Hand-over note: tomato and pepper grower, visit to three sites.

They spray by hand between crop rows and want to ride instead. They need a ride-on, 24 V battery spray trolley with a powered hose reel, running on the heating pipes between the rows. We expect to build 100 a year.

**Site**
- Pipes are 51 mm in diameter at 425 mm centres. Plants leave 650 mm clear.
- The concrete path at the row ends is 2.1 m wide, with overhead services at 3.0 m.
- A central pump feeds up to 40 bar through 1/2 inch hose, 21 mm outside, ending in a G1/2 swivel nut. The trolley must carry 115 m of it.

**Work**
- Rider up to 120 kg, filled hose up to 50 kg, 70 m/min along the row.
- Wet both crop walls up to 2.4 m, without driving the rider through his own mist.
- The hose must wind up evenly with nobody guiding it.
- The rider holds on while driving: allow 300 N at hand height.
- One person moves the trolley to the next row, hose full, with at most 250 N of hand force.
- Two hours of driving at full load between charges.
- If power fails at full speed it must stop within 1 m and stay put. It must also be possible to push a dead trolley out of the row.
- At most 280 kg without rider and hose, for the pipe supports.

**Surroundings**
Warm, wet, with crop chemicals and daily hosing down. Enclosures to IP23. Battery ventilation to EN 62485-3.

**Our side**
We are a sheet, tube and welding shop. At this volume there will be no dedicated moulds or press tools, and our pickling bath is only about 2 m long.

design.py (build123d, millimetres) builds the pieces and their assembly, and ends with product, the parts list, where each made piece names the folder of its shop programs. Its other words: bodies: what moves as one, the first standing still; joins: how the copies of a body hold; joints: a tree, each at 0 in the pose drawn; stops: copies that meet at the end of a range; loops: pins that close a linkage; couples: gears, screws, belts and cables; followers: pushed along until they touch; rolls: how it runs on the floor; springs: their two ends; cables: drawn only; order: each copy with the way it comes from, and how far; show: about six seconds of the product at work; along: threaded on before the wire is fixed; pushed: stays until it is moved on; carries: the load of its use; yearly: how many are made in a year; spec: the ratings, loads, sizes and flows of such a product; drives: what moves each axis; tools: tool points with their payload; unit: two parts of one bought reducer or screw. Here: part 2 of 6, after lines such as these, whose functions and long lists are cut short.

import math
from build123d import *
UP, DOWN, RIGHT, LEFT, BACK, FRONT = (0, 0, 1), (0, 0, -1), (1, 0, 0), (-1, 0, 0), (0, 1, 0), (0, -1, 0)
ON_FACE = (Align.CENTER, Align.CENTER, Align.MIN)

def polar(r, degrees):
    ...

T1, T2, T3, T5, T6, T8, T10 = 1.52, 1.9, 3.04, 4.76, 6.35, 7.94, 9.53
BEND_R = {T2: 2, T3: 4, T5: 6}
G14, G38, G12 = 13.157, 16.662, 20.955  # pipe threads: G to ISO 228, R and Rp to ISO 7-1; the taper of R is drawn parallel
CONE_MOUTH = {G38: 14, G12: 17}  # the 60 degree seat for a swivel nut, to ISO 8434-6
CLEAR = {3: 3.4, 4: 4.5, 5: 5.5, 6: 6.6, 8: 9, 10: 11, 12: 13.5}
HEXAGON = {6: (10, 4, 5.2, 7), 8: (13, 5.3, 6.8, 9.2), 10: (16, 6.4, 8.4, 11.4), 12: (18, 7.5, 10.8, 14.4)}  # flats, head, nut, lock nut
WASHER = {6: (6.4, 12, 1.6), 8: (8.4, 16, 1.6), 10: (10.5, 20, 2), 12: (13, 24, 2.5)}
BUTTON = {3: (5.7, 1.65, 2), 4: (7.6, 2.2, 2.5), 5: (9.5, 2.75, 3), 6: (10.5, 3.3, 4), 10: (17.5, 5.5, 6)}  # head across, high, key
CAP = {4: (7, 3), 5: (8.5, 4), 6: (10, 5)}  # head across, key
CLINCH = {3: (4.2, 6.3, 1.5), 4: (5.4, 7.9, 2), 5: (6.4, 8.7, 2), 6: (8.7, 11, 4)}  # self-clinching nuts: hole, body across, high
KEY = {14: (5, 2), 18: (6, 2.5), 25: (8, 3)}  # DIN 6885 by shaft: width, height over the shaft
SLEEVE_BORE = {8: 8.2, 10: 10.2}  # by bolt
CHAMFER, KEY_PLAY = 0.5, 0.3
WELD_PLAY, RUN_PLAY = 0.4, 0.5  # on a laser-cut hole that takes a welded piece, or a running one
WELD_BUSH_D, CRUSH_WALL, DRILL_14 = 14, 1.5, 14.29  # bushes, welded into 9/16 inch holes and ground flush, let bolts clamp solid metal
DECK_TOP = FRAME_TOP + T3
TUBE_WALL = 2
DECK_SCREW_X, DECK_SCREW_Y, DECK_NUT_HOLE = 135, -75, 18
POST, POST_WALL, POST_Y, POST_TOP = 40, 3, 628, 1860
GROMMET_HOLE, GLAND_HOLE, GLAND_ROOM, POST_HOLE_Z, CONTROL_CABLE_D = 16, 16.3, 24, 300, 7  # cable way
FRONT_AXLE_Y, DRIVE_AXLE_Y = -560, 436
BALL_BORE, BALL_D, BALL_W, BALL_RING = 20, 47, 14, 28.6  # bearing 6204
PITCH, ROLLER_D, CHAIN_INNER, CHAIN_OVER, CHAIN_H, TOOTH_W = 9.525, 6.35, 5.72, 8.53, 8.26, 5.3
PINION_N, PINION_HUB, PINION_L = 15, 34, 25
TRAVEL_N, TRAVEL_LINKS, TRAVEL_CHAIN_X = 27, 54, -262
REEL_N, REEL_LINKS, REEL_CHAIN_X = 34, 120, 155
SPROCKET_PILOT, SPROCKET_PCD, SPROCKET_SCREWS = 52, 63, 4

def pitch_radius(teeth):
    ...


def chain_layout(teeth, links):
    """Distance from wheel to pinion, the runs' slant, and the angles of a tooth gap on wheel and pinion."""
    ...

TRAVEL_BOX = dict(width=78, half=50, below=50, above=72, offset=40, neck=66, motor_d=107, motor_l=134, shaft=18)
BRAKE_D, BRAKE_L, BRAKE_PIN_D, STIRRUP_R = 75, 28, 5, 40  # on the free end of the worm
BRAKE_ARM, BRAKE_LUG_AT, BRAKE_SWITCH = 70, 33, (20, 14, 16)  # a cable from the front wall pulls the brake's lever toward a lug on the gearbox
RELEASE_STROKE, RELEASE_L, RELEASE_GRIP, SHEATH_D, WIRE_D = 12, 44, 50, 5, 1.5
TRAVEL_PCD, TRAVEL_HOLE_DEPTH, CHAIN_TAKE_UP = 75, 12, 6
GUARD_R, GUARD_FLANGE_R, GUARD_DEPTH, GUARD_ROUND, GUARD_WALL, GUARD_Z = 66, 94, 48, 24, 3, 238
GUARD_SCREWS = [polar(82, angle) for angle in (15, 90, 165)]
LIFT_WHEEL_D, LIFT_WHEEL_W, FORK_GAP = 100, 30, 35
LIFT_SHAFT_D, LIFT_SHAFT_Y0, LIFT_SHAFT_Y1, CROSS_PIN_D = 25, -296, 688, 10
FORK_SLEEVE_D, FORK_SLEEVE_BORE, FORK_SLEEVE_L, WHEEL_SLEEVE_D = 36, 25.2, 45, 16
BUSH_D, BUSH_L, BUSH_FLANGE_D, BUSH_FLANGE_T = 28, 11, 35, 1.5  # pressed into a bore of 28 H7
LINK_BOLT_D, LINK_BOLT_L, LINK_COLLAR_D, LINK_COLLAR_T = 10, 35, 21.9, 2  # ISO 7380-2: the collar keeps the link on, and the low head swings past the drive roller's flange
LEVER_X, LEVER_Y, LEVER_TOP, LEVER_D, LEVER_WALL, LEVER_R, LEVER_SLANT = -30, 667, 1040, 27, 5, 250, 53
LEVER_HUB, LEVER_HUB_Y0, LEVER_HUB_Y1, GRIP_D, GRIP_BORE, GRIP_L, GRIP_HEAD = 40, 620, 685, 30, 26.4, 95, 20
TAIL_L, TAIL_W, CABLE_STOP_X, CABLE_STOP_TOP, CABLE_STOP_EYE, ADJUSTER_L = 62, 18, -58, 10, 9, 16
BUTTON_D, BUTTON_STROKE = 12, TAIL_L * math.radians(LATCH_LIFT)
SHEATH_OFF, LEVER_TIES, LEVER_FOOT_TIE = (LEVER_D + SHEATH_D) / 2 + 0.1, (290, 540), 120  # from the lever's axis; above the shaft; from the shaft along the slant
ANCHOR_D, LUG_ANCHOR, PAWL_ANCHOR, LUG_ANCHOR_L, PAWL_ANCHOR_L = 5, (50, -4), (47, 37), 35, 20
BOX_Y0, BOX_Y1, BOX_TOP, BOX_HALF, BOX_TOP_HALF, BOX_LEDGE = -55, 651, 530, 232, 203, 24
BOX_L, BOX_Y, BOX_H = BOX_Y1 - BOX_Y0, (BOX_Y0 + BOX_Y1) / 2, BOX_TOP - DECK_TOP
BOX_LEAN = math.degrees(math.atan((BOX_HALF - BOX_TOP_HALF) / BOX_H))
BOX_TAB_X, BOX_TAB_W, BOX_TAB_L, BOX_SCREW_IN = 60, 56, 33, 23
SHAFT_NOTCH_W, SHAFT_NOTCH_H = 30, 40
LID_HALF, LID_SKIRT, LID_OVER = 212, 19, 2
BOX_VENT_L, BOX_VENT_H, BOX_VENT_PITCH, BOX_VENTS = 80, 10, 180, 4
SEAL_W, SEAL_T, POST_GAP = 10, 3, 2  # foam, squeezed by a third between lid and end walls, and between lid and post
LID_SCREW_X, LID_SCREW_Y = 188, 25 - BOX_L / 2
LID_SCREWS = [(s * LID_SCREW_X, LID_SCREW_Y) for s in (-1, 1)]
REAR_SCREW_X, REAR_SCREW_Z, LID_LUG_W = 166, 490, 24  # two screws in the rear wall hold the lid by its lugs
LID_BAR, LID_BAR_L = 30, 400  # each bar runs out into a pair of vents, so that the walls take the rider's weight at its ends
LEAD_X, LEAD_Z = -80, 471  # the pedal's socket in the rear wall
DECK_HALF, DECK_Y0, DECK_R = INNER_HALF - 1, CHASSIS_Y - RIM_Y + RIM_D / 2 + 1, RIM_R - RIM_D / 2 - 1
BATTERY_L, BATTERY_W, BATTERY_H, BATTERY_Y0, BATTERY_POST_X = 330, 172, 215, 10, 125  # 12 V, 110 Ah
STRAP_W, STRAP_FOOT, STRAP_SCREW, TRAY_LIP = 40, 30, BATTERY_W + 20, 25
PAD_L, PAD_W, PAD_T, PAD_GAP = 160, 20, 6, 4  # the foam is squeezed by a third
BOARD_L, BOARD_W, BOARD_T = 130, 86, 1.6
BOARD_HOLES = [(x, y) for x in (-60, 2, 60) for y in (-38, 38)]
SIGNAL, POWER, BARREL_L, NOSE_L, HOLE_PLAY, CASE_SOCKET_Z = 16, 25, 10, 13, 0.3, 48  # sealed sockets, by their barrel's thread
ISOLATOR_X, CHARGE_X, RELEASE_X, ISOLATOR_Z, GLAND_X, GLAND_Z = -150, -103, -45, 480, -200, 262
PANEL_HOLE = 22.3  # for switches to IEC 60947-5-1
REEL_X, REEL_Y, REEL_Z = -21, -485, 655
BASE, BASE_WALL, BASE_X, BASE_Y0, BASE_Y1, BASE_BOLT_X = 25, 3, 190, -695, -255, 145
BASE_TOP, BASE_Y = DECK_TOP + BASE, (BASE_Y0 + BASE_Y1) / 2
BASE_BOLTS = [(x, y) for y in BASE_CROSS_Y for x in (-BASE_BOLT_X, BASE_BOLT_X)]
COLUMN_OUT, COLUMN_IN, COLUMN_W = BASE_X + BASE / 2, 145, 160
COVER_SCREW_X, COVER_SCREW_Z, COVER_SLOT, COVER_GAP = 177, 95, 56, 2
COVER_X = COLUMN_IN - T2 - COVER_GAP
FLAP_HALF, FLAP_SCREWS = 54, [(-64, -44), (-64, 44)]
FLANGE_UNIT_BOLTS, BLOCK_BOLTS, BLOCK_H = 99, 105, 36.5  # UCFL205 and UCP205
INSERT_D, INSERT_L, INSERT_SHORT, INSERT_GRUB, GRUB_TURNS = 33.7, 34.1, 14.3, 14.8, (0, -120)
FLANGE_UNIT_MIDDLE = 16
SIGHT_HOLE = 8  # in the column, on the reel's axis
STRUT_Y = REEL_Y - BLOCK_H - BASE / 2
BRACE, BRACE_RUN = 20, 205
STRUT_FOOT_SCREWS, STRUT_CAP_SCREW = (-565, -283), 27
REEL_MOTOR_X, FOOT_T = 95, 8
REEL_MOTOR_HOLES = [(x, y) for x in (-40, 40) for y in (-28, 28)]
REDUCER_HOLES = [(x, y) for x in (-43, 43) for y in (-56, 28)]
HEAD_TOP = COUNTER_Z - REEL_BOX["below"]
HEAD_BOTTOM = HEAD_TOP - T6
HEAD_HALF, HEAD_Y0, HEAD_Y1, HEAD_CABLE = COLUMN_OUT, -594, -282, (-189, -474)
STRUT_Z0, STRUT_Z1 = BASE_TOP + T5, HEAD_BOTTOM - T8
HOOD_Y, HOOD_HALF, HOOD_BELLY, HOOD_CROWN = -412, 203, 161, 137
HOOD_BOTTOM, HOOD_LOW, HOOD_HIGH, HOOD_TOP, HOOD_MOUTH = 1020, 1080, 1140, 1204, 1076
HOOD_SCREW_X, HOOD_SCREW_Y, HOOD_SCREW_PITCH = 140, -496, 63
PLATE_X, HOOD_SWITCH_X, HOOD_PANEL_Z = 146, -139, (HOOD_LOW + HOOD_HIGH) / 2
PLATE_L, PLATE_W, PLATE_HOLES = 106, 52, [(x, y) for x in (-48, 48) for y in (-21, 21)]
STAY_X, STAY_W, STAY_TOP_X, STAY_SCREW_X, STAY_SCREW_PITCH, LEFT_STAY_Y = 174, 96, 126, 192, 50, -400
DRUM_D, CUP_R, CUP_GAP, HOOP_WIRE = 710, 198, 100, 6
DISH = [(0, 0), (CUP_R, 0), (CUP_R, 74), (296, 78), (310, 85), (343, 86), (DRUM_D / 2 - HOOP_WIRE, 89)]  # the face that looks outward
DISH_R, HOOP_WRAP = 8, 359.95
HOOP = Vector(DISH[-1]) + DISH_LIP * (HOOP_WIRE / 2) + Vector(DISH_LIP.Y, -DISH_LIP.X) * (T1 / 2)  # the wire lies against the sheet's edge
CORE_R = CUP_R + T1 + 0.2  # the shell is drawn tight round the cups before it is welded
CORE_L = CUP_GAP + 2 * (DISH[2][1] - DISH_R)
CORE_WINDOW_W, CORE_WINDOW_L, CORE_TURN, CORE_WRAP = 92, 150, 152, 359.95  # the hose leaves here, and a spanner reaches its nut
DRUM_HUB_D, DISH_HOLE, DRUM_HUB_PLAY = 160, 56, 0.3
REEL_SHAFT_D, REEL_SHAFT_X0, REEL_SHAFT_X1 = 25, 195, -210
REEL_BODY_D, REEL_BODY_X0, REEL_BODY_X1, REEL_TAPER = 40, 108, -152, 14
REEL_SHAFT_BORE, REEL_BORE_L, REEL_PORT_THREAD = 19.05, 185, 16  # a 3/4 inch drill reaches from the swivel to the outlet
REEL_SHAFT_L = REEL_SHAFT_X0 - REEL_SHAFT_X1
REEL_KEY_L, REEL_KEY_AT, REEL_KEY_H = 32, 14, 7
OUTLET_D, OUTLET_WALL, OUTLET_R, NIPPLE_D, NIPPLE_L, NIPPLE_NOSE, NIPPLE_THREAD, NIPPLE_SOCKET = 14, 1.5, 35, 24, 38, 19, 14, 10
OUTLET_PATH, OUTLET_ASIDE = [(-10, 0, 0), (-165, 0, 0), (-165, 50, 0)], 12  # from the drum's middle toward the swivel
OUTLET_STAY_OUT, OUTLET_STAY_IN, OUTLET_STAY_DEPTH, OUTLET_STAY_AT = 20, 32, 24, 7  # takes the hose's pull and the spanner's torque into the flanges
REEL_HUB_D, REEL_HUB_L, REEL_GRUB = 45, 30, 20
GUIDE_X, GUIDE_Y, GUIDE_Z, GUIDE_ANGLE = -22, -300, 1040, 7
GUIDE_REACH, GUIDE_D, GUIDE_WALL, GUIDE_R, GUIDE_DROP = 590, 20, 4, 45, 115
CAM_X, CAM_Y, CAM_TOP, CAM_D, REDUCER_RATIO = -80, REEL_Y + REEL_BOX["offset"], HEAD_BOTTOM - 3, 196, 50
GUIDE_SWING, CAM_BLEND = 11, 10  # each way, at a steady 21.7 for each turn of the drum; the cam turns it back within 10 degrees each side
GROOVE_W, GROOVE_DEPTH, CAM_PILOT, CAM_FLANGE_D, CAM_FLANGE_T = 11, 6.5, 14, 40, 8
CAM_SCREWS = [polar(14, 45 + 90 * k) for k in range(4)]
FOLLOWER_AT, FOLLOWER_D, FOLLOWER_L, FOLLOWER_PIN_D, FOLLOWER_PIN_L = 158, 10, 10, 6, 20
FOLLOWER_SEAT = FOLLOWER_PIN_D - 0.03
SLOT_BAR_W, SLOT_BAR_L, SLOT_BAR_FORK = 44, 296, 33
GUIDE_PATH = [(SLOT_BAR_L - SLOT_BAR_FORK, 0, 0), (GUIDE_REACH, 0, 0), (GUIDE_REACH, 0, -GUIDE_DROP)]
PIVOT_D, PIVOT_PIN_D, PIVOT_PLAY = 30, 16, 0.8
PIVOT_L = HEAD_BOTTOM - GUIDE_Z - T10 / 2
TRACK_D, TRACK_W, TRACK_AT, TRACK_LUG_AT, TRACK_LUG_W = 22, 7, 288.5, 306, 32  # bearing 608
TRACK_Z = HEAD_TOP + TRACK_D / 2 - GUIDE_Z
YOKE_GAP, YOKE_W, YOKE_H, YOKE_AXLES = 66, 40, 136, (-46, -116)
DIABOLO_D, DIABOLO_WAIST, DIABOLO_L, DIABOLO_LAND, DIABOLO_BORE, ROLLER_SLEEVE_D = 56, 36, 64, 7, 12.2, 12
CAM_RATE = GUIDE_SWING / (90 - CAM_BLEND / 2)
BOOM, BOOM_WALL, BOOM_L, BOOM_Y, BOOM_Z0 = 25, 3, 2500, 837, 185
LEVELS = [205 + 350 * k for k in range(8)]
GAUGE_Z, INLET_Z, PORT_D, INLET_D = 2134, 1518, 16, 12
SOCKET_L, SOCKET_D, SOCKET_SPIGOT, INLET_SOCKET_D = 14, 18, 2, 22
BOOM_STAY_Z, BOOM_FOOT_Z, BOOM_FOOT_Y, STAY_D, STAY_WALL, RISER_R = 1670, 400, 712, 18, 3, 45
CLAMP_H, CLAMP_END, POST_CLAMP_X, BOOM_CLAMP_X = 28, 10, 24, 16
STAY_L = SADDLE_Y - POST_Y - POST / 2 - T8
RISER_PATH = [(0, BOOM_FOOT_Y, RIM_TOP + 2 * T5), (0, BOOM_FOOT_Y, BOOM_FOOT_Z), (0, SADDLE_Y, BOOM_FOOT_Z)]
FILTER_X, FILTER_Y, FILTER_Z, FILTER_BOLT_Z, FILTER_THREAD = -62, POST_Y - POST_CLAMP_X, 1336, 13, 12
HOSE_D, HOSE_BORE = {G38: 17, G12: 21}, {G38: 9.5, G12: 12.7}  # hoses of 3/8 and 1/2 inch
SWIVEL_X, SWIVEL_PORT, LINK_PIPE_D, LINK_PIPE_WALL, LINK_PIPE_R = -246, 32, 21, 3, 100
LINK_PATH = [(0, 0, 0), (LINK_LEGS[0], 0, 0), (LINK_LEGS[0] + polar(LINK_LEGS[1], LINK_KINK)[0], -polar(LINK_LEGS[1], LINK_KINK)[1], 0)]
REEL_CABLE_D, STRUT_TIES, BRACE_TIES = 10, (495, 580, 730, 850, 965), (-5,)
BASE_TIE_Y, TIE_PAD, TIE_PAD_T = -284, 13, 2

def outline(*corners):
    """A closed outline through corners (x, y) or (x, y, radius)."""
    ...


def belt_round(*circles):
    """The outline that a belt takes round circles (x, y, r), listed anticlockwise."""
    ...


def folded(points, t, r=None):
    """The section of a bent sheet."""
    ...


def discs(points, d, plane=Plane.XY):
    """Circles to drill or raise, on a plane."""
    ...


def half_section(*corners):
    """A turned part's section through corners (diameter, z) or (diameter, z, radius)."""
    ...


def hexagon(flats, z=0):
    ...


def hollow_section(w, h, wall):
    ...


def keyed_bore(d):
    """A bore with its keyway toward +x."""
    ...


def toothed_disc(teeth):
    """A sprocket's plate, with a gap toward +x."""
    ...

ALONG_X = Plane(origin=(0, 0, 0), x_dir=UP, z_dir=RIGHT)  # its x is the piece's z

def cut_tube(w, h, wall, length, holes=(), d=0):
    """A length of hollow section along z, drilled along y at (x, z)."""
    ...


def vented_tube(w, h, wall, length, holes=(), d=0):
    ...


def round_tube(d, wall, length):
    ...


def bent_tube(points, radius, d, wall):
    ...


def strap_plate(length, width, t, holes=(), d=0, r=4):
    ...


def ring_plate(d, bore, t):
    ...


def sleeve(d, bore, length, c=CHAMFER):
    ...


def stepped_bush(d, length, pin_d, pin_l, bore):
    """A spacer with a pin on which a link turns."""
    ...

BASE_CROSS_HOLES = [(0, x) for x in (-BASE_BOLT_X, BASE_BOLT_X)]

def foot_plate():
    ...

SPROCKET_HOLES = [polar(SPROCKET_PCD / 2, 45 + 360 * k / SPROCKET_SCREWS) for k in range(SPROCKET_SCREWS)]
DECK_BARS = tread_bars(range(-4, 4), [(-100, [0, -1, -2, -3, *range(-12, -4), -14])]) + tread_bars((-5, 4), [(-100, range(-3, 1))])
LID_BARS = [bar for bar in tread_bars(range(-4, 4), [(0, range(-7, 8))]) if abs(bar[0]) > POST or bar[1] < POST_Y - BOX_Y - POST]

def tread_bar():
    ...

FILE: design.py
def make_deck():
    bar = tread_bar()
    with BuildPart() as deck:
        with BuildSketch():
            add(outline((-DECK_HALF, DECK_Y0, DECK_R), (DECK_HALF, DECK_Y0, DECK_R), (DECK_HALF, BOX_Y0 - 1), (-DECK_HALF, BOX_Y0 - 1)))
            add(discs(BASE_BOLTS, CLEAR[10]) + discs([(s * DECK_SCREW_X, DECK_SCREW_Y) for s in (-1, 1)], CLEAR[6]), mode=Mode.SUBTRACT)
        extrude(amount=T3)
        for z, mode in ((T3, Mode.ADD), (0, Mode.SUBTRACT)):
            with Locations(*[Location((x, y, z), angle) for x, y, angle in DECK_BARS]):
                add(bar, mode=mode)
    return deck.part


LID_NOTCH_Y, LID_NOTCH_HALF = POST_Y - POST / 2 - POST_GAP - BOX_Y, POST / 2 + POST_GAP
SEAL_HALF, REAR_SEAL_X0, REAR_SEAL_X1 = BOX_TOP_HALF - BOX_LEDGE, POST / 2 + SEAL_T, REAR_SCREW_X - LID_LUG_W / 2


def lid_blank():
    skirt = T3 - LID_SKIRT
    with BuildPart() as blank:
        extrude(Plane.XZ * folded([(LID_HALF, skirt), (LID_HALF, T3), (-LID_HALF, T3), (-LID_HALF, skirt)], T3), amount=BOX_L / 2 + LID_OVER, both=True)
    return blank.part


def make_lid():
    blank, bar, half = lid_blank(), tread_bar(), BOX_L / 2 + LID_OVER
    with BuildPart() as lid:
        add(blank)
        with BuildSketch():
            with Locations((0, half)):  # for the post
                Rectangle(2 * LID_NOTCH_HALF, 2 * (half - LID_NOTCH_Y))
            add(discs(LID_SCREWS, CLEAR[4]))
        extrude(amount=T3, mode=Mode.SUBTRACT)
        for z, mode in ((T3, Mode.ADD), (0, Mode.SUBTRACT)):
            with Locations(*[Location((x, y, z), angle) for x, y, angle in LID_BARS]):
                add(bar, mode=mode)
    return lid.part


def make_lid_bar():
    return cut_tube(LID_BAR, LID_BAR, TUBE_WALL, LID_BAR_L)


def make_lid_lug():
    """Hangs from the lid behind the rear wall; the origin lies on its screw."""
    half, top = LID_LUG_W / 2, BOX_TOP - REAR_SCREW_Z
    with BuildPart() as lug:
        extrude(outline((-half, top), (-half, -half, 8), (half, -half, 8), (half, top)), amount=T5)
        Hole(CLINCH[5][0] / 2)
    return lug.part


SIDE_FOOT = T2 * math.sin(math.radians(BOX_LEAN))  # the leaning side stands on its inner edge
SIDE_H = math.hypot(BOX_H - SIDE_FOOT, BOX_HALF - BOX_TOP_HALF)
GUARD_PLANE = Plane((BOX_HALF, SIDE_FOOT, DRIVE_AXLE_Y - BOX_Y), x_dir=DOWN, z_dir=(BOX_H - SIDE_FOOT, BOX_HALF - BOX_TOP_HALF, 0))
GUARD_RISE = GUARD_Z - DECK_TOP


def side_wall(screw_at):
    """The lid stands on the ledge between the vents."""
    with BuildPart() as side:
        extrude(folded([(BOX_HALF, SIDE_FOOT), (BOX_TOP_HALF, BOX_H), (BOX_TOP_HALF - BOX_LEDGE, BOX_H)], T2), amount=BOX_L / 2, both=True)
        extrude(discs([(LID_SCREW_X, screw_at)], CLINCH[4][0], Plane.XZ.offset(-BOX_H)), amount=T2, mode=Mode.SUBTRACT)
        with BuildSketch(GUARD_PLANE):
            with Locations((DRIVE_AXLE_Y - BOX_Y, SIDE_H)), GridLocations(BOX_VENT_PITCH, 0, BOX_VENTS, 1):
                RectangleRounded(BOX_VENT_L, 2 * BOX_VENT_H, 3)
        extrude(amount=-BOX_LEDGE - T2, mode=Mode.SUBTRACT)
    return side.part


def make_box_side():
    return side_wall(-LID_SCREW_Y)


def make_box_drive_side():
    with BuildPart() as side:
        add(side_wall(LID_SCREW_Y))
        with BuildSketch(GUARD_PLANE):
            SlotOverall(2 * SHAFT_NOTCH_H, SHAFT_NOTCH_W, rotation=90)
            add(discs([(x, y + GUARD_RISE) for x, y in GUARD_SCREWS], CLINCH[4][0]))
        extrude(amount=2 * T2, both=True, mode=Mode.SUBTRACT)
    return side.part


def end_wall():
    """Its z points into the box."""
    slope = (BOX_HALF - BOX_TOP_HALF) / (BOX_H - SIDE_FOOT)
    low, top, relief = BOX_HALF - T2 * math.cos(math.radians(BOX_LEAN)), BOX_H - T2, 2 * T2 + BEND_R[T2]
    tab = folded([(BOX_TAB_L, 0), (0, 0), (0, 2 * relief)][::-1], T2)
    with BuildPart() as wall:
        with BuildSketch():
            add(outline((-low, 0), (low, 0), (low - slope * top, top, BEND_R[T2] + 1), (slope * top - low, top, BEND_R[T2] + 1)))
            with Locations((-BOX_TAB_X, 0), (BOX_TAB_X, 0)):
                RectangleRounded(BOX_TAB_W + 6, 2 * relief, 1, mode=Mode.SUBTRACT)
        extrude(amount=T2)
        for x in (-BOX_TAB_X, BOX_TAB_X):
            extrude(Plane((x, 0, 0), x_dir=UP, z_dir=LEFT) * tab, amount=BOX_TAB_W / 2, both=True)
        extrude(discs([(x, BOX_SCREW_IN) for x in (-BOX_TAB_X, BOX_TAB_X)], CLEAR[6] + 1, Plane.XZ), amount=-T2, mode=Mode.SUBTRACT)
    return wall.part


def make_box_rear():
    with BuildPart() as wall:
        add(end_wall())
        extrude(discs([(s * REAR_SCREW_X, REAR_SCREW_Z - DECK_TOP) for s in (-1, 1)], CLEAR[5] + 1) + discs([(LEAD_X, LEAD_Z - DECK_TOP)], SIGNAL + HOLE_PLAY), amount=T2, mode=Mode.SUBTRACT)
    return wall.part


def make_box_front():
    with BuildPart() as wall:
        add(end_wall())
        extrude(discs([(-x, ISOLATOR_Z - DECK_TOP) for x in (ISOLATOR_X, CHARGE_X)], PANEL_HOLE), amount=T2, mode=Mode.SUBTRACT)
        extrude(discs([(-GLAND_X, GLAND_Z - DECK_TOP), (-RELEASE_X, ISOLATOR_Z - DECK_TOP)], GLAND_HOLE), amount=T2, mode=Mode.SUBTRACT)
    return wall.part


def make_chain_guard():
    """A half dome with a flange; z points away from the box's side."""
    r, h, wall = GUARD_R, GUARD_DEPTH, GUARD_WALL
    with BuildPart() as guard:
        revolve(half_section((0, h), (2 * r, h, GUARD_ROUND), (2 * r, wall, 3), (2 * GUARD_FLANGE_R, wall), (2 * GUARD_FLANGE_R, 0),
                             (2 * (r - wall), 0, wall), (2 * (r - wall), h - wall, GUARD_ROUND - wall), (0, h - wall)), Axis.Z)
        split(bisect_by=Plane((0, 1 - GUARD_RISE, 0), z_dir=(0, *polar(1, BOX_LEAN))))
        extrude(discs(GUARD_SCREWS, CLEAR[4]), amount=wall, mode=Mode.SUBTRACT)
    return guard.part


def make_battery_tray():
    half = BATTERY_L / 2 + PAD_GAP + T2
    with BuildPart() as tray:
        extrude(Plane.XZ * folded([(-half, TRAY_LIP), (-half, 0), (half, 0), (half, TRAY_LIP)], T2), amount=BATTERY_W + STRAP_FOOT, both=True)
        extrude(discs([(0, -STRAP_SCREW), (0, STRAP_SCREW)], CLEAR[6]), amount=T2, mode=Mode.SUBTRACT)
    return tray.part


def make_battery_strap():
    side, end, top = BATTERY_W + PAD_GAP, BATTERY_W + STRAP_FOOT, BATTERY_H + PAD_GAP
    with BuildPart() as strap:
        extrude(Plane.YZ * folded([(-end, 0), (-side, 0), (-side, top), (side, top), (side, 0), (end, 0)], T2), amount=STRAP_W / 2, both=True)
        extrude(discs([(0, -STRAP_SCREW), (0, STRAP_SCREW)], CLEAR[6]), amount=T2, mode=Mode.SUBTRACT)
    return strap.part


def make_driver_board():
    return strap_plate(BOARD_L, BOARD_W, BOARD_T, BOARD_HOLES, 3.2, r=2)


# Reel frame and hood

def make_base_side():
    return cut_tube(BASE, BASE, BASE_WALL, BASE_Y1 - BASE_Y0)


STRUT_BASE_HOLES = [(0, y - BASE_Y) for y in STRUT_FOOT_SCREWS]


def make_base_strut_side():
    return cut_tube(BASE, BASE, BASE_WALL, BASE_Y1 - BASE_Y0, STRUT_BASE_HOLES, DRILL_14)


def make_base_cross():
    return vented_tube(BASE, BASE, BASE_WALL, 2 * BASE_X - BASE, BASE_CROSS_HOLES, DRILL_14)


COVER_SCREWS = [(COVER_SCREW_X, s * COVER_SCREW_Z) for s in (-1, 1)]


def make_column():
    """A channel that houses the reel's chain; the origin lies on the reel's axis."""
    half = COLUMN_W / 2
    with BuildPart() as column:
        section = folded([(COLUMN_IN, -half), (COLUMN_OUT, -half), (COLUMN_OUT, half), (COLUMN_IN, half)], T3)
        extrude(Pos(0, 0, BASE_TOP - REEL_Z) * section, amount=HEAD_BOTTOM - BASE_TOP)
        with BuildSketch(Plane.YZ):
            with GridLocations(0, FLANGE_UNIT_BOLTS, 1, 2):  # the slots tension the chain
                SlotCenterToCenter(CHAIN_TAKE_UP, CLEAR[12], rotation=90)
            Circle(SIGHT_HOLE / 2)
        extrude(amount=COLUMN_OUT, mode=Mode.SUBTRACT)
        extrude(discs(COVER_SCREWS, CLINCH[4][0], Plane.XZ), amount=-half, mode=Mode.SUBTRACT)
    return column.part


def make_column_foot():
    """Shuts the column from below; water leaves past the cover."""
    back, half = COLUMN_OUT - T3, COLUMN_W / 2 - T3
    with BuildPart() as foot:
        extrude(outline((COLUMN_IN, -half), (back, -half, BEND_R[T3] + 1), (back, half, BEND_R[T3] + 1), (COLUMN_IN, half)), amount=T3)
    return foot.part


def make_column_cover():
    """Slides in beside the drum and closes the column."""
    half = COLUMN_W / 2
    with BuildPart() as cover:
        section = folded([(COLUMN_OUT - 10, half + T2), (COVER_X, half + T2), (COVER_X, -half)], T2, 2)
        extrude(Pos(0, 0, BASE_TOP + 4 - REEL_Z) * section, amount=HEAD_BOTTOM - BASE_TOP - 8)
        with BuildSketch(Plane.YZ):
            with Locations((-half, 0)):
                SlotCenterToCenter(COLUMN_W, COVER_SLOT)
            add(discs(FLAP_SCREWS, CLINCH[4][0]))
        extrude(amount=COLUMN_IN, mode=Mode.SUBTRACT)
        extrude(discs(COVER_SCREWS, CLEAR[4], Plane.XZ), amount=-COLUMN_W, mode=Mode.SUBTRACT)
    return cover.part


def make_cover_flap():
    """Shuts the cover's slot, so that no finger gets to the chain."""
    with BuildPart() as flap:
        with BuildSketch():
            add(outline((-COLUMN_W / 2, -FLAP_HALF, 4), (0, -FLAP_HALF, 4), (0, FLAP_HALF, 4), (-COLUMN_W / 2, FLAP_HALF, 4)))
            Circle(COVER_SLOT / 2, mode=Mode.SUBTRACT)
            add(discs(FLAP_SCREWS, CLEAR[4]), mode=Mode.SUBTRACT)
        extrude(amount=T2)
    return flap.part


STRUT_HOLES = [(0, REEL_Z + s * BLOCK_BOLTS / 2 - (STRUT_Z0 + STRUT_Z1) / 2) for s in (-1, 1)]
BRACE_L = BRACE_RUN * math.sqrt(2)
STRUT_FOOT_PITCH = STRUT_FOOT_SCREWS[1] - STRUT_FOOT_SCREWS[0]


def make_strut():
    return vented_tube(BASE, BASE, BASE_WALL, STRUT_Z1 - STRUT_Z0, STRUT_HOLES, DRILL_14)


def make_brace():
    with BuildPart() as brace:
        extrude(hollow_section(BRACE, BRACE, TUBE_WALL), amount=BRACE_L, both=True)
        for s in (-1, 1):
            split(bisect_by=Plane((0, 0, s * BRACE_L / 2), z_dir=(1, 0, -s)))
    return brace.part


def make_strut_foot():
    return strap_plate(BASE, STRUT_FOOT_PITCH + 26, T5, [(0, s * STRUT_FOOT_PITCH / 2) for s in (-1, 1)], CLEAR[8])


def make_strut_cap():
    return strap_plate(BASE, 2 * STRUT_CAP_SCREW + 22, T8, [(0, s * STRUT_CAP_SCREW) for s in (-1, 1)], 6)


REEL_MOTOR_SCREWS = [(REEL_MOTOR_X + x, REEL_Y + y) for x, y in REEL_MOTOR_HOLES]
REDUCER_SCREWS = [(CAM_X + x, CAM_Y + y) for x, y in REDUCER_HOLES]
STAY_SCREWS = [(x, y + s * STAY_SCREW_PITCH / 2) for x, y in ((STAY_SCREW_X, HOOD_SCREW_Y), (-STAY_SCREW_X, LEFT_STAY_Y)) for s in (-1, 1)]
CAP_SCREWS = [(-BASE_X, STRUT_Y + s * STRUT_CAP_SCREW) for s in (-1, 1)]


def make_head_plate():
    """Carries the reel's drive; its front edge is the track of the guide arm."""
    with BuildPart() as plate:
        with BuildSketch():
            add(outline((-HEAD_HALF, HEAD_Y0, 28), (HEAD_HALF, HEAD_Y0, 28), (HEAD_HALF, HEAD_Y1, 8), (-HEAD_HALF, HEAD_Y1, 8)))
            with Locations((REEL_CHAIN_X, REEL_Y)):  # the chain passes here
                RectangleRounded(22, 76, 5, mode=Mode.SUBTRACT)
            for holes, d in ((REEL_MOTOR_SCREWS + REDUCER_SCREWS + STAY_SCREWS, 6), (CAP_SCREWS, CLEAR[6]), ([(GUIDE_X, GUIDE_Y)], 8.4), ([(CAM_X, CAM_Y)], CAM_FLANGE_D + 4), ([HEAD_CABLE], GROMMET_HOLE)):
                add(discs(holes, d), mode=Mode.SUBTRACT)
        extrude(amount=T6)
    return plate.part


STAY_H = HOOD_TOP - T2 - HEAD_TOP
STAY_TOP_HOLES = [(HOOD_SCREW_X, s * HOOD_SCREW_PITCH / 2) for s in (-1, 1)]


def make_hood_stay():
    with BuildPart() as stay:
        extrude(Plane.XZ * folded([(STAY_TOP_X, STAY_H - T3), (STAY_X, STAY_H - T3), (STAY_X, 0), (HEAD_HALF - 1, 0)], T3), amount=STAY_W / 2, both=True)
        extrude(discs(STAY_TOP_HOLES, CLINCH[6][0]) + discs([(STAY_SCREW_X, s * STAY_SCREW_PITCH / 2) for s in (-1, 1)], CLEAR[6]), amount=STAY_H, mode=Mode.SUBTRACT)
    return stay.part


HOOD_LINE = [(HOOD_CROWN, HOOD_BOTTOM), (HOOD_BELLY, HOOD_LOW), (HOOD_BELLY, HOOD_HIGH), (HOOD_CROWN, HOOD_TOP), (-HOOD_CROWN, HOOD_TOP), (-HOOD_BELLY, HOOD_HIGH)]
HOOD_PLATE_HOLES = [(HOOD_PANEL_Z + y, PLATE_X + x) for x, y in PLATE_HOLES]


def make_hood_wrap():
    """Top, front and back of the hood; its x lies along the rail and its y points up."""
    with BuildPart() as wrap:
        extrude(folded([*HOOD_LINE, (-HOOD_BELLY, HOOD_MOUTH)], T2), amount=HOOD_HALF, both=True)
        extrude(discs([(HOOD_SCREW_Y - HOOD_Y + y, x) for x, y in STAY_TOP_HOLES], CLEAR[6] + 1, Plane.XZ), amount=-HOOD_TOP, mode=Mode.SUBTRACT)
        extrude(discs(HOOD_PLATE_HOLES, CLINCH[3][0], Plane.YZ) + discs([(HOOD_PANEL_Z, HOOD_SWITCH_X)], PANEL_HOLE, Plane.YZ), amount=HOOD_BELLY, mode=Mode.SUBTRACT)
    return wrap.part


def make_hood_end():
    with BuildPart() as end:
        extrude(outline(*[(x, y, BEND_R[T2] + T2) for x, y in [*HOOD_LINE, (-HOOD_BELLY, HOOD_LOW), (-HOOD_CROWN, HOOD_BOTTOM)]]), amount=T2)
    return end.part


def make_type_plate():
    return strap_plate(PLATE_L, PLATE_W, T1, PLATE_HOLES, CLEAR[3], r=2)


# Drum

def make_drum_flange():
    with BuildPart() as flange:
        revolve(Plane.XZ * folded(DISH[::-1], T1, DISH_R), Axis.Z)
        Hole(DISH_HOLE / 2)
    return flange.part


def make_drum_hoop():
    """A wire that stiffens the flange and covers its cut edge."""
    with BuildPart() as hoop:
        revolve(discs([(HOOP.X, 0)], HOOP_WIRE, Plane.XZ), Axis.Z, HOOP_WRAP)
    return hoop.part


def make_drum_core():
    """Rolled and welded along +x, where the hose's window lies."""
    window = math.degrees(CORE_WINDOW_L / CORE_R)
    with BuildPart() as core:
        with BuildSketch(Plane.XZ):
            with Locations((CORE_R + T1 / 2, 0)):
                Rectangle(T1, CORE_L)
        revolve(axis=Axis((0, 0, 0), DOWN), revolution_arc=CORE_WRAP)
        with BuildSketch(Plane.XZ.rotated((0, 0, -window / 2))):
            with Locations((CORE_R, 0)):
                Rectangle(4 * T1, CORE_WINDOW_W)
        revolve(axis=Axis.Z, revolution_arc=window, mode=Mode.SUBTRACT)
    return core.part


def make_drum_hub():
    return ring_plate(DRUM_HUB_D, REEL_BODY_D + DRUM_HUB_PLAY, T3)


REEL_KEY_Z, OUTLET_Z = REEL_SHAFT_X0 - REEL_CHAIN_X + REEL_KEY_AT, REEL_SHAFT_X0 - REEL_X + OUTLET_ASIDE
REEL_BORE_TIP = REEL_BORE_L + REEL_SHAFT_BORE / 2 * math.tan(math.radians(20))
REEL_KEY_FLOOR = REEL_SHAFT_D / 2 + KEY[REEL_SHAFT_D][1] - REEL_KEY_H


def make_reel_shaft():
    """Solid and keyed from z = 0; the other end is drilled, and tapped Rp1/2 for the swivel."""
    d, end, z0, z1 = REEL_SHAFT_D - 0.01, REEL_SHAFT_L, REEL_SHAFT_X0 - REEL_BODY_X0, REEL_SHAFT_X0 - REEL_BODY_X1
    port, floor = end - REEL_PORT_THREAD, end - REEL_BORE_L
    with BuildPart() as shaft:
        revolve(half_section((0, 0), (d - 2, 0), (d, 1), (d, z0 - REEL_TAPER), (REEL_BODY_D, z0), (REEL_BODY_D, z1), (d, z1 + REEL_TAPER), (d, end - CHAMFER), (d - 2 * CHAMFER, end),
                             (G12, end), (G12, port), (REEL_SHAFT_BORE, port), (REEL_SHAFT_BORE, floor), (0, end - REEL_BORE_TIP)), Axis.Z)
        extrude(discs([(OUTLET_Z, 0)], DRILL_14, ALONG_X), amount=-REEL_BODY_D, mode=Mode.SUBTRACT)
        with BuildSketch(ALONG_X.offset(REEL_KEY_FLOOR)):
            with Locations((REEL_KEY_Z, 0)):
                SlotOverall(REEL_KEY_L, KEY[REEL_SHAFT_D][0])
        extrude(amount=REEL_KEY_H, mode=Mode.SUBTRACT)
    return shaft.part


def make_outlet_pipe():
    return bent_tube(OUTLET_PATH, OUTLET_R, OUTLET_D, OUTLET_WALL)


def cone_seat(thread, bore, z):
    """The corners of a 60 degree seat whose mouth lies at z."""
    return [(CONE_MOUTH[thread], z), (bore, z - (CONE_MOUTH[thread] - bore) / 2 / math.tan(math.radians(30)))]


def make_outlet_nipple():
    """Takes the swivel nut of the 1/2 inch supply hose on its G1/2 thread and cone."""
    bore, shoulder = OUTLET_D - 2 * OUTLET_WALL, NIPPLE_L - NIPPLE_NOSE
    with BuildPart() as nipple:
        revolve(half_section((OUTLET_D + 0.3, 0), (NIPPLE_D - 2, 0), (NIPPLE_D, 1), (NIPPLE_D, shoulder), (G12, shoulder), (G12, NIPPLE_L - 1.2), (G12 - 2.4, NIPPLE_L),
                             *cone_seat(G12, bore, NIPPLE_L), (bore, NIPPLE_SOCKET), (OUTLET_D + 0.3, NIPPLE_SOCKET)), Axis.Z)
    return nipple.part

def make_outlet_stay():
    """An angle from flange to flange; the nipple passes along y."""
    with BuildPart() as stay:
        extrude(folded([(OUTLET_STAY_IN, -OUTLET_STAY_DEPTH), (OUTLET_STAY_IN, T3), (-OUTLET_STAY_OUT, T3)], T3), amount=CUP_GAP / 2 - T1, both=True)
        extrude(discs([(0, OUTLET_ASIDE)], NIPPLE_D + WELD_PLAY, Plane.XZ), amount=-T3, mode=Mode.SUBTRACT)
    return stay.part


# Hose guide

def make_slotted_bar():
    """The guide's tube is welded into its slot."""
    half, fork, notch = SLOT_BAR_W / 2, SLOT_BAR_L - SLOT_BAR_FORK, (GUIDE_D + WELD_PLAY) / 2
    with BuildPart() as bar:
        with BuildSketch():
            add(outline((-18, -half, 17), (SLOT_BAR_L, -half, 6), (SLOT_BAR_L, -notch), (fork, -notch), (fork, notch), (SLOT_BAR_L, notch), (SLOT_BAR_L, half, 6), (-18, half, 17)))
            add(discs([(0, 0)], PIVOT_PIN_D + RUN_PLAY) + discs([(FOLLOWER_AT, 0)], FOLLOWER_SEAT), mode=Mode.SUBTRACT)
        extrude(amount=T10)
    return bar.part


def make_guide_tube():
    return bent_tube(GUIDE_PATH, GUIDE_R, GUIDE_D, GUIDE_WALL)


def make_track_lug():
    with BuildPart() as lug:
        with BuildSketch():
            add(belt_round((0, 0, TRACK_LUG_W / 2), (0, TRACK_Z, 13)))
            Circle((GUIDE_D + WELD_PLAY) / 2, mode=Mode.SUBTRACT)
            add(discs([(0, TRACK_Z)], 8.4), mode=Mode.SUBTRACT)
        extrude(amount=T5)
    return lug.part


def make_track_spacer():
    return sleeve(ROLLER_SLEEVE_D, SLEEVE_BORE[8], TRACK_LUG_AT - TRACK_AT - TRACK_W, 0.3)


def make_yoke_half():  # two welded halves, since the brake's punch can't reach into so deep a yoke
    half = YOKE_GAP / 2 + T5
    with BuildPart() as yoke:
        extrude(Plane.YZ * folded([(half, -YOKE_H), (half, 0), (0, 0)], T5), amount=YOKE_W / 2, both=True)
        fillet(yoke.edges().filter_by(Axis.Y).group_by(Axis.Z)[0], 14)
        extrude(discs([(0, z) for z in YOKE_AXLES], CLEAR[8], Plane.XZ), amount=-half, mode=Mode.SUBTRACT)
    return yoke.part


def make_guide_roller():
    d, end, land, bore = DIABOLO_D / 2, DIABOLO_L, DIABOLO_LAND, DIABOLO_BORE / 2
    with BuildPart() as roller:
        with BuildSketch(Plane.XZ):
            with BuildLine():
                Polyline((d, land), (d, 1), (d - 1, 0), (bore, 0), (bore, end), (d - 1, end), (d, end - 1), (d, end - land))
                ThreePointArc((d, end - land), (DIABOLO_WAIST / 2, end / 2), (d, land))
            make_face()
        revolve(axis=Axis.Z)
    return roller.part


def make_roller_sleeve():
    return sleeve(ROLLER_SLEEVE_D, SLEEVE_BORE[8], YOKE_GAP, 0.3)


def make_pivot_bush():
    return stepped_bush(PIVOT_D, PIVOT_L, PIVOT_PIN_D, T10 + PIVOT_PLAY, SLEEVE_BORE[8])


def guide_swing(turn):
    """The guide's angle at a turn of the cam: a steady rise and fall, joined by parabolas."""
    rise = abs((turn + 180) % 360 - 180)
    return CAM_RATE * (rise - 90 + (max(CAM_BLEND - rise, 0) ** 2 - max(rise + CAM_BLEND - 180, 0) ** 2) / (2 * CAM_BLEND))


def cam_track(turn, aside=0):
    """Where the follower lies on the cam at that turn, or a point so far outside its track."""
    before, here, after = [(Vector(GUIDE_X - CAM_X, GUIDE_Y - CAM_Y) + polar(FOLLOWER_AT, guide_swing(t) - 90)).rotate(Axis.Z, -t) for t in (turn - 0.1, turn, turn + 0.1)]
    return here + (after - before).normalized().rotate(Axis.Z, 90) * aside


def make_heart_cam():
    """The groove lies in its underside."""
    with BuildPart() as cam:
        Cylinder(CAM_D / 2, T10, align=ON_FACE)
        Hole((CAM_PILOT + 0.03) / 2)
        extrude(discs(CAM_SCREWS, CLEAR[4]), amount=T10, mode=Mode.SUBTRACT)
        with BuildSketch():
            for side, mode in ((1, Mode.ADD), (-1, Mode.SUBTRACT)):
                with BuildLine():
                    Spline(*[cam_track(-turn, side * GROOVE_W / 2) for turn in range(0, 360, 2)], periodic=True)
                make_face(mode=mode)
        extrude(amount=GROOVE_DEPTH, mode=Mode.SUBTRACT)
    return cam.part


# Boom

BOOM_PORTS = [(z - BOOM_Z0, side) for z in LEVELS for side in (-1, 1)] + [(GAUGE_Z - BOOM_Z0, -1)]  # height, face


def make_boom():
    with BuildPart() as boom:
        extrude(hollow_section(BOOM, BOOM, BOOM_WALL), amount=BOOM_L)
        for side in (-1, 1):
            extrude(discs([(0, z) for z, face in BOOM_PORTS if face == side], PORT_D, Plane.XZ), amount=-side * BOOM, mode=Mode.SUBTRACT)
        extrude(discs([(0, INLET_Z - BOOM_Z0)], INLET_D, Plane.XZ), amount=BOOM, mode=Mode.SUBTRACT)
    return boom.part


def make_boom_cap():
    return strap_plate(BOOM - 1, BOOM - 1, T3, r=3)


def make_boom_socket():
    """A spigot locates it in the boom's wall."""
    spigot, c = PORT_D - 0.2, CHAMFER
    with BuildPart() as socket:
        revolve(half_section((G14, -SOCKET_SPIGOT), (spigot - 0.6, -SOCKET_SPIGOT), (spigot, 0.3 - SOCKET_SPIGOT), (spigot, 0), (SOCKET_D, 0),
                             (SOCKET_D, SOCKET_L - c), (SOCKET_D - 2 * c, SOCKET_L), (G14, SOCKET_L)), Axis.Z)
    return socket.part


def make_inlet_socket():
    return sleeve(INLET_SOCKET_D, G38, SOCKET_L)


def clamp_plate(x, d):
    return strap_plate(2 * (x + CLAMP_END), CLAMP_H, T8, [(-x, 0), (x, 0)], d)


def make_post_clamp():
    return clamp_plate(POST_CLAMP_X, CLEAR[6])


def make_post_saddle():
    return clamp_plate(POST_CLAMP_X, 6)


def make_boom_clamp():
    return clamp_plate(BOOM_CLAMP_X, CLEAR[6])


def make_boom_saddle():
    return clamp_plate(BOOM_CLAMP_X, 6)


def make_boom_stay():
    return round_tube(STAY_D, STAY_WALL, STAY_L)


def make_boom_riser():
    return bent_tube(RISER_PATH, RISER_R, STAY_D, STAY_WALL)


def make_boom_foot():
    return foot_plate()


FILTER_CLAMP_HOLES = [(x, s * FILTER_BOLT_Z) for x in (-POST_CLAMP_X, POST_CLAMP_X) for s in (-1, 1)]


def make_filter_clamp():
    return strap_plate(2 * (POST_CLAMP_X + CLAMP_END), 2 * (FILTER_BOLT_Z + CLAMP_END), T8, FILTER_CLAMP_HOLES, CLEAR[6])


def make_link_pipe():
    """Threaded R1/2 at both ends."""
    return bent_tube(LINK_PATH, LINK_PIPE_R, LINK_PIPE_D, LINK_PIPE_WALL)


# Standard fasteners

def shank(d, length):
    return half_section((0, 0), (d, 0), (d, 0.12 * d - length), (0.76 * d, -length), (0, -length))


def crowned_hexagon(flats, height):
    with BuildPart() as head:
        extrude(hexagon(flats), amount=height)
        corner = 0.06 * flats
        revolve(half_section((0, 0), (flats, 0), (1.2 * flats, 1.3 * corner), (1.2 * flats, height - 1.3 * corner), (flats, height), (0, height)), Axis.Z, mode=Mode.INTERSECT)
    return head.part


def make_hex_bolt(d, length):
    with BuildPart() as bolt:
        add(crowned_hexagon(*HEXAGON[d][:2]))
        revolve(shank(d, length), Axis.Z)
    return bolt.part


def make_cap_screw(d, length):
    across, key = CAP[d]
    with BuildPart() as screw:
        revolve(half_section((0, 0), (across, 0), (across, 0.9 * d), (0.9 * across, d), (0, d)), Axis.Z)
        extrude(hexagon(key, d), amount=-0.55 * d, mode=Mode.SUBTRACT)
        revolve(shank(d, length), Axis.Z)
    return screw.part


def make_button_screw(d, length):
    across, high, key = BUTTON[d]
    with BuildPart() as screw:
        revolve(half_section((0, 0), (across, 0), (across, 0.45 * high, 0.3 * high), (0.55 * across, high, 0.3 * high), (0, high)), Axis.Z)
        extrude(hexagon(key, high), amount=-0.7 * high, mode=Mode.SUBTRACT)
        revolve(shank(d, length), Axis.Z)
    return screw.part


def make_link_bolt():
    with BuildPart() as bolt:
        add(make_button_screw(LINK_BOLT_D, LINK_BOLT_L))
        add(ring_plate(LINK_COLLAR_D, LINK_BOLT_D, LINK_COLLAR_T))
    return bolt.part


def make_set_screw(d, length):
    with BuildPart() as screw:
        revolve(shank(d, length), Axis.Z)
        extrude(hexagon(d / 2), amount=-0.4 * d, mode=Mode.SUBTRACT)
    return screw.part


def make_nut(d):
    with BuildPart() as nut:
        add(crowned_hexagon(HEXAGON[d][0], HEXAGON[d][2]))
        Hole(d / 2)
    return nut.part


def make_lock_nut(d):
    flats, _, high, total = HEXAGON[d]
    with BuildPart() as nut:
        add(crowned_hexagon(flats, high))
        with Locations((0, 0, high)):
            Cone(0.47 * flats, 0.4 * flats, total - high, align=ON_FACE)
        Hole(d / 2)
    return nut.part


def make_clinch_nut(d):
    hole, across, high = CLINCH[d]
    with BuildPart() as nut:
        revolve(half_section((d, -0.9), (hole, -0.9), (hole, 0), (across, 0), (across, high), (d, high)), Axis.Z)
    return nut.part


def make_washer(d):
    bore, across, t = WASHER[d]
    return ring_plate(across, bore, t)


def make_large_washer():
    return ring_plate(24, 8.4, 2)


def make_dowel(d, length):
    with BuildPart() as dowel:
        Cylinder(d / 2, length, align=ON_FACE)
        chamfer(dowel.edges().filter_by(GeomType.CIRCLE), d / 10)
    return dowel.part


def make_spring_pin():
    return sleeve(CROSS_PIN_D, 6, LEVER_HUB, 0.8)


def make_spring_anchor(length):
    """A grooved pin; the spring hooks into the neck near its end."""
    neck = length - 3
    with BuildPart() as pin:
        add(make_dowel(ANCHOR_D, length))
        with Locations((0, 0, neck)):
            Torus(ANCHOR_D / 2, 0.9, mode=Mode.SUBTRACT)
    return pin.part


def key_on(d, z, length):
    """A parallel key that stands out of a shaft toward +x."""
    with BuildPart() as key:
        with BuildSketch(ALONG_X.offset(d / 2 + KEY[d][1])):
            with Locations((z, 0)):
                SlotOverall(length, KEY[d][0])
        extrude(amount=-min(KEY[d][0], REEL_KEY_H))
    return key.part


def make_reel_key():
    return key_on(REEL_SHAFT_D, 0, REEL_KEY_L)


def make_tube_plug(w, h, wall):
    """Its fins stand 0.2 into the tube's wall."""
    with BuildPart() as plug:
        with BuildSketch():
            RectangleRounded(w - 1.5, h - 1.5, wall)
        extrude(amount=1.5)
        extrude(hollow_section(w - 2 * wall - 2, h - 2 * wall - 2, 1.2), amount=-9)
        for z in (-3.5, -6, -8.5):
            with BuildSketch(Plane.XY.offset(z)):
                RectangleRounded(w - 2 * wall + 0.4, h - 2 * wall + 0.4, wall)
                Rectangle(w - 2 * wall - 3.5, h - 2 * wall - 3.5, mode=Mode.SUBTRACT)
            extrude(amount=0.8)
    return plug.part


def cable_tie(tube, corner_r, lead_d):
    """Round a square tube and the lead beside it."""
    c = tube / 2 - corner_r
    circles = [(c, -c, corner_r), (c, c, corner_r), (-c, c, corner_r), (-(tube + lead_d) / 2 - 0.1, 0, lead_d / 2), (-c, -c, corner_r)]
    with BuildPart() as tie:
        extrude(belt_round(*[(x, y, r + 1.2) for x, y, r in circles]), amount=2.4, both=True)
        with Locations((0, -tube / 2 - 3, 0)):
            Box(7, 6, 7)
        extrude(belt_round(*circles), amount=4, both=True, mode=Mode.SUBTRACT)
    return tie.part


def make_strut_tie():
    return cable_tie(BASE, 1.5 * BASE_WALL, REEL_CABLE_D)


def make_brace_tie():
    return cable_tie(BRACE, 1.5 * TUBE_WALL, REEL_CABLE_D)


BASE_TIE_OUT = TIE_PAD_T + REEL_CABLE_D / 2 + 0.1


def make_base_tie():  # the tie and its pad are one piece here
    """The pad lies on z = 0, and the lead runs along y."""
    lead = Plane.XZ * Pos(0, BASE_TIE_OUT)
    with BuildPart() as tie:
        add(strap_plate(TIE_PAD, TIE_PAD, TIE_PAD_T, r=1))
        extrude(discs([(0, 0)], REEL_CABLE_D + 2.6, lead), amount=2.4, both=True)
        with Locations((REEL_CABLE_D / 2 + 3, 0, BASE_TIE_OUT)):
            Box(6, 7, 7)
        extrude(discs([(0, 0)], REEL_CABLE_D + 0.1, lead), amount=4, both=True, mode=Mode.SUBTRACT)
    return tie.part


def make_lever_tie():
    circles = [(0, 0, LEVER_D / 2), (-SHEATH_OFF, 0, SHEATH_D / 2)]
    with BuildPart() as tie:
        extrude(belt_round(*[(x, y, r + 1.2) for x, y, r in circles]), amount=2.4, both=True)
        with Locations((LEVER_D / 2 + 3, 0, 0)):
            Box(6, 7, 7)
        extrude(belt_round(*circles), amount=4, both=True, mode=Mode.SUBTRACT)
    return tie.part


def make_boom_tie():
    return cable_tie(BOOM, 1.5 * BOOM_WALL, HOSE_D[G38])


# Bought bearings, wheels and drive parts

def make_bearing_outer():
    return sleeve(BALL_D, BALL_RING + 0.1, BALL_W, 0.3)


def make_bearing_inner():
    return ring_plate(BALL_RING, BALL_BORE, BALL_W)


def make_track_roller_outer():
    return sleeve(TRACK_D, 12.6, TRACK_W, 0.3)


def make_track_roller_inner():
    return ring_plate(12.5, 8, TRACK_W)


def make_follower():
    return sleeve(FOLLOWER_D, FOLLOWER_PIN_D + 0.05, FOLLOWER_L, 0.3)


def make_shaft_bush():
    bore, t = LIFT_SHAFT_D + 0.1, BUSH_FLANGE_T
    with BuildPart() as bush:
        revolve(half_section((bore, t), (BUSH_FLANGE_D, t), (BUSH_FLANGE_D, 0), (BUSH_D, 0), (BUSH_D, t + 0.5 - BUSH_L), (BUSH_D - 1, t - BUSH_L), (bore, t - BUSH_L)), Axis.Z)
    return bush.part


def make_lift_wheel():
    bore, hub, rim = WHEEL_SLEEVE_D + 0.2, FORK_GAP / 2 - 0.5, LIFT_WHEEL_W / 2
    side = [(bore, hub), (34, hub, 1), (38, 7, 2), (LIFT_WHEEL_D - 26, 7, 2), (LIFT_WHEEL_D - 22, rim, 1), (LIFT_WHEEL_D, rim, 6)]
    with BuildPart() as wheel:
        revolve(half_section(*side, *[(c[0], -c[1], *c[2:]) for c in reversed(side)]), Axis.Z)
    return wheel.part


BUTTON_SEAT = GRIP_HEAD - 3  # under the lip that keeps the button in


def make_lever_grip():
    """A rocker in its head turns the button's push into a pull on the cable, which leaves down the rib."""
    floor = BUTTON_SEAT - 2 - BUTTON_STROKE
    with BuildPart() as grip:
        revolve(half_section((0, -GRIP_L), (GRIP_D, -GRIP_L), (GRIP_D, GRIP_HEAD, 4), (0, GRIP_HEAD)), Axis.Z)
        extrude(discs([(-SHEATH_OFF, 0)], SHEATH_D + 2, Plane.XY.offset(floor)), amount=-GRIP_L - floor)
        extrude(discs([(0, 0)], GRIP_BORE), amount=-GRIP_L, mode=Mode.SUBTRACT)
        revolve(half_section((0, floor), (BUTTON_D + 3.1, floor), (BUTTON_D + 3.1, BUTTON_SEAT), (BUTTON_D + 0.1, BUTTON_SEAT), (BUTTON_D + 0.1, GRIP_HEAD), (0, GRIP_HEAD)), Axis.Z, mode=Mode.SUBTRACT)
    return grip.part


def make_latch_button():
    foot, top = BUTTON_SEAT - 2, GRIP_HEAD + BUTTON_STROKE + 1
    with BuildPart() as button:
        revolve(half_section((0, foot), (BUTTON_D + 3, foot), (BUTTON_D + 3, BUTTON_SEAT), (BUTTON_D, BUTTON_SEAT), (BUTTON_D, top, 2), (0, top)), Axis.Z)
    return button.part


def make_cable_adjuster():  # with its lock nut as one piece
    with BuildPart() as adjuster:
        revolve(half_section((0, -10), (6, -10), (6, 6), (9, 6), (9, ADJUSTER_L), (SHEATH_D, ADJUSTER_L), (SHEATH_D, 8), (0, 8)), Axis.Z)
        extrude(hexagon(HEXAGON[6][0]), amount=3.2)
        Hole(1)
    return adjuster.part


def make_release_body():
    """The panel's face is at z = 0; the cable's sheath ends in its tail."""
    room = -BARREL_L - RELEASE_STROKE - 2
    with BuildPart() as body:
        revolve(half_section((0, 0), (SIGNAL, 0), (SIGNAL, -BARREL_L), (13, -BARREL_L), (13, room - 8), (8, room - 10), (8, -RELEASE_L), (0, -RELEASE_L)), Axis.Z)
        add(crowned_hexagon(22, BEZEL_H))
        revolve(half_section((0, BEZEL_H), (6.1, BEZEL_H), (6.1, -BARREL_L), (9.1, -BARREL_L), (9.1, room), (2, room), (2, room - 10), (SHEATH_D, room - 10), (SHEATH_D, -RELEASE_L), (0, -RELEASE_L)),
                Axis.Z, mode=Mode.SUBTRACT)
    return body.part


def make_release_handle():
    collar, bar = -BARREL_L - RELEASE_STROKE, BEZEL_H + 28
    with BuildPart() as handle:
        revolve(half_section((0, collar - 2), (9, collar - 2), (9, collar), (6, collar), (6, BEZEL_H + 0.2), (12, BEZEL_H + 0.2), (12, bar), (0, bar)), Axis.Z)
        with BuildSketch(Plane.XY.offset(bar - 4)):
            SlotOverall(RELEASE_GRIP, 14)
        extrude(amount=10)
        fillet(handle.edges().group_by(Axis.Z)[-1], 3)
    return handle.part


def make_bearing_insert():
    with BuildPart() as ring:
        add(Pos(0, 0, -INSERT_SHORT) * sleeve(INSERT_D, REEL_SHAFT_D, INSERT_L))
        for turn in GRUB_TURNS:
            extrude(discs([(INSERT_GRUB, 0)], 6, ALONG_X.rotated((0, 0, turn))), amount=INSERT_D, mode=Mode.SUBTRACT)
    return ring.part


def insert_seat():
    """The room in a bearing unit's housing: the inner ring, and the recess to the seals on both sides."""
    return half_section((0, -30), (47, -30), (47, -8), (INSERT_D + 0.1, -8), (INSERT_D + 0.1, 8), (47, 8), (47, 30), (0, 30))


def make_flange_unit():
    ends = [(s * FLANGE_UNIT_BOLTS / 2, 0) for s in (-1, 1)]
    with BuildPart() as housing:
        extrude(belt_round((*ends[0], 15.5), (0, 0, 34), (*ends[1], 15.5), (0, 0, 34)), amount=14)
        Cylinder(32, 27, align=ON_FACE)
        revolve(Pos(0, 0, FLANGE_UNIT_MIDDLE) * insert_seat(), Axis.Z, mode=Mode.SUBTRACT)
        extrude(discs(ends, 16), amount=14, mode=Mode.SUBTRACT)
    return housing.part


def make_pillow_block():
    with BuildPart() as housing:
        with BuildSketch(Plane.XZ.offset(BLOCK_H)):
            RectangleRounded(140, 38, 11)
            with GridLocations(BLOCK_BOLTS, 0, 2, 1):
                SlotOverall(18, 13, mode=Mode.SUBTRACT)
        extrude(amount=-15)
        extrude(belt_round((0, 0, 34.5), (-36, 6 - BLOCK_H, 2), (36, 6 - BLOCK_H, 2)), amount=11.5, both=True)
        with Locations(Rot(0, 0, 50) * Rot(0, 90, 0)):  # grease nipple
            Cylinder(3, 42, align=ON_FACE)
        revolve(insert_seat(), Axis.Z, mode=Mode.SUBTRACT)
    return housing.part


def make_chain(teeth, links):
    """The wheel lies at the origin and the pinion on +x."""
    centres, slant, _, _ = chain_layout(teeth, links)
    r1, r2, a = pitch_radius(teeth), pitch_radius(PINION_N), math.degrees(slant)
    run, wrap = centres * math.cos(slant) / PITCH, PINION_N * (0.5 - slant / math.pi)
    pins = []
    for s in range(links):
        if s < run:
            pins.append(Vector(polar(r1, 90 - a)) + polar(s * PITCH, -a))
        elif s < run + wrap:
            pins.append(Vector(centres, 0) + polar(r2, 90 - a - (s - run) * 360 / PINION_N))
        elif s < 2 * run + wrap:
            pins.append(Vector(centres, 0) + polar(r2, a - 90) - polar((s - run - wrap) * PITCH, a))
        else:
            pins.append(Vector(polar(r1, a - 90 - (s - 2 * run - wrap) * 360 / teeth)))
    plates = [belt_round((p.X, p.Y, CHAIN_H / 2 - 0.1 * (k % 2)), (q.X, q.Y, CHAIN_H / 2 - 0.1 * (k % 2))) for k, (p, q) in enumerate(zip(pins, pins[1:] + pins[:1]))]
    with BuildPart() as chain:
        extrude(discs([(p.X, p.Y) for p in pins], ROLLER_D), amount=CHAIN_INNER / 2, both=True)
        for side in (-1, 1):
            extrude([Pos(0, 0, side * CHAIN_INNER / 2) * plate for plate in plates[::2]], amount=side * (CHAIN_OVER - CHAIN_INNER) / 2)
            extrude([Pos(0, 0, side * CHAIN_OVER / 2) * plate for plate in plates[1::2]], amount=side * 1.1)
    return chain.part


PINION_GRUB = PINION_L / 2


def make_pinion(bore):
    with BuildPart() as pinion:
        extrude(toothed_disc(PINION_N), amount=TOOTH_W / 2, both=True)
        Cylinder(PINION_HUB / 2, PINION_L - TOOTH_W / 2, align=ON_FACE)
        extrude(keyed_bore(bore), amount=PINION_L, both=True, mode=Mode.SUBTRACT)
        extrude(discs([(PINION_GRUB, 0)], 6, ALONG_X), amount=PINION_HUB, mode=Mode.SUBTRACT)
    return pinion.part


def make_travel_sprocket():
    with BuildPart() as sprocket:
        extrude(toothed_disc(TRAVEL_N), amount=TOOTH_W / 2, both=True)
        extrude(discs([(0, 0)], SPROCKET_PILOT) + discs(SPROCKET_HOLES, CLEAR[5]), amount=TOOTH_W, both=True, mode=Mode.SUBTRACT)
    return sprocket.part


def make_reel_sprocket():
    with BuildPart() as sprocket:
        extrude(toothed_disc(REEL_N), amount=TOOTH_W / 2, both=True)
        Cylinder(REEL_HUB_D / 2, REEL_HUB_L, align=ON_FACE)
        extrude(keyed_bore(REEL_SHAFT_D), amount=REEL_HUB_L, both=True, mode=Mode.SUBTRACT)
        extrude(discs([(REEL_GRUB, 0)], 6, ALONG_X), amount=REEL_HUB_D, mode=Mode.SUBTRACT)
    return sprocket.part


def worm_gearmotor(width, half, below, above, offset, neck, motor_d, motor_l, shaft):
    """The output runs along z, the motor along x above it."""
    with BuildPart() as unit:
        extrude(outline((-half, -below, 6), (half, -below, 6), (half, above, 6), (-half, above, 6)), amount=width / 2, both=True)
        revolve(Pos(0, offset, 0) * outline((half, 0), (half, 0.4 * width), (neck - 6, 0.4 * width), (neck - 6, motor_d / 2), (neck + motor_l, motor_d / 2, 8), (neck + motor_l, 0)), Axis((0, offset, 0), RIGHT))
        with Locations((neck + motor_l - 35, offset + motor_d / 2, 0)):  # terminal box
            Box(36, 20, 30)
        Hole(shaft / 2 + 0.05)
    return unit.part


BRAKE_PIVOT = Pos(-TRAVEL_BOX["half"] - BRAKE_L / 2, TRAVEL_BOX["offset"], 0)
BRAKE_SWITCH_AT = Pos(BRAKE_SWITCH[0] / 2 - TRAVEL_BOX["half"], TRAVEL_BOX["above"], 20)
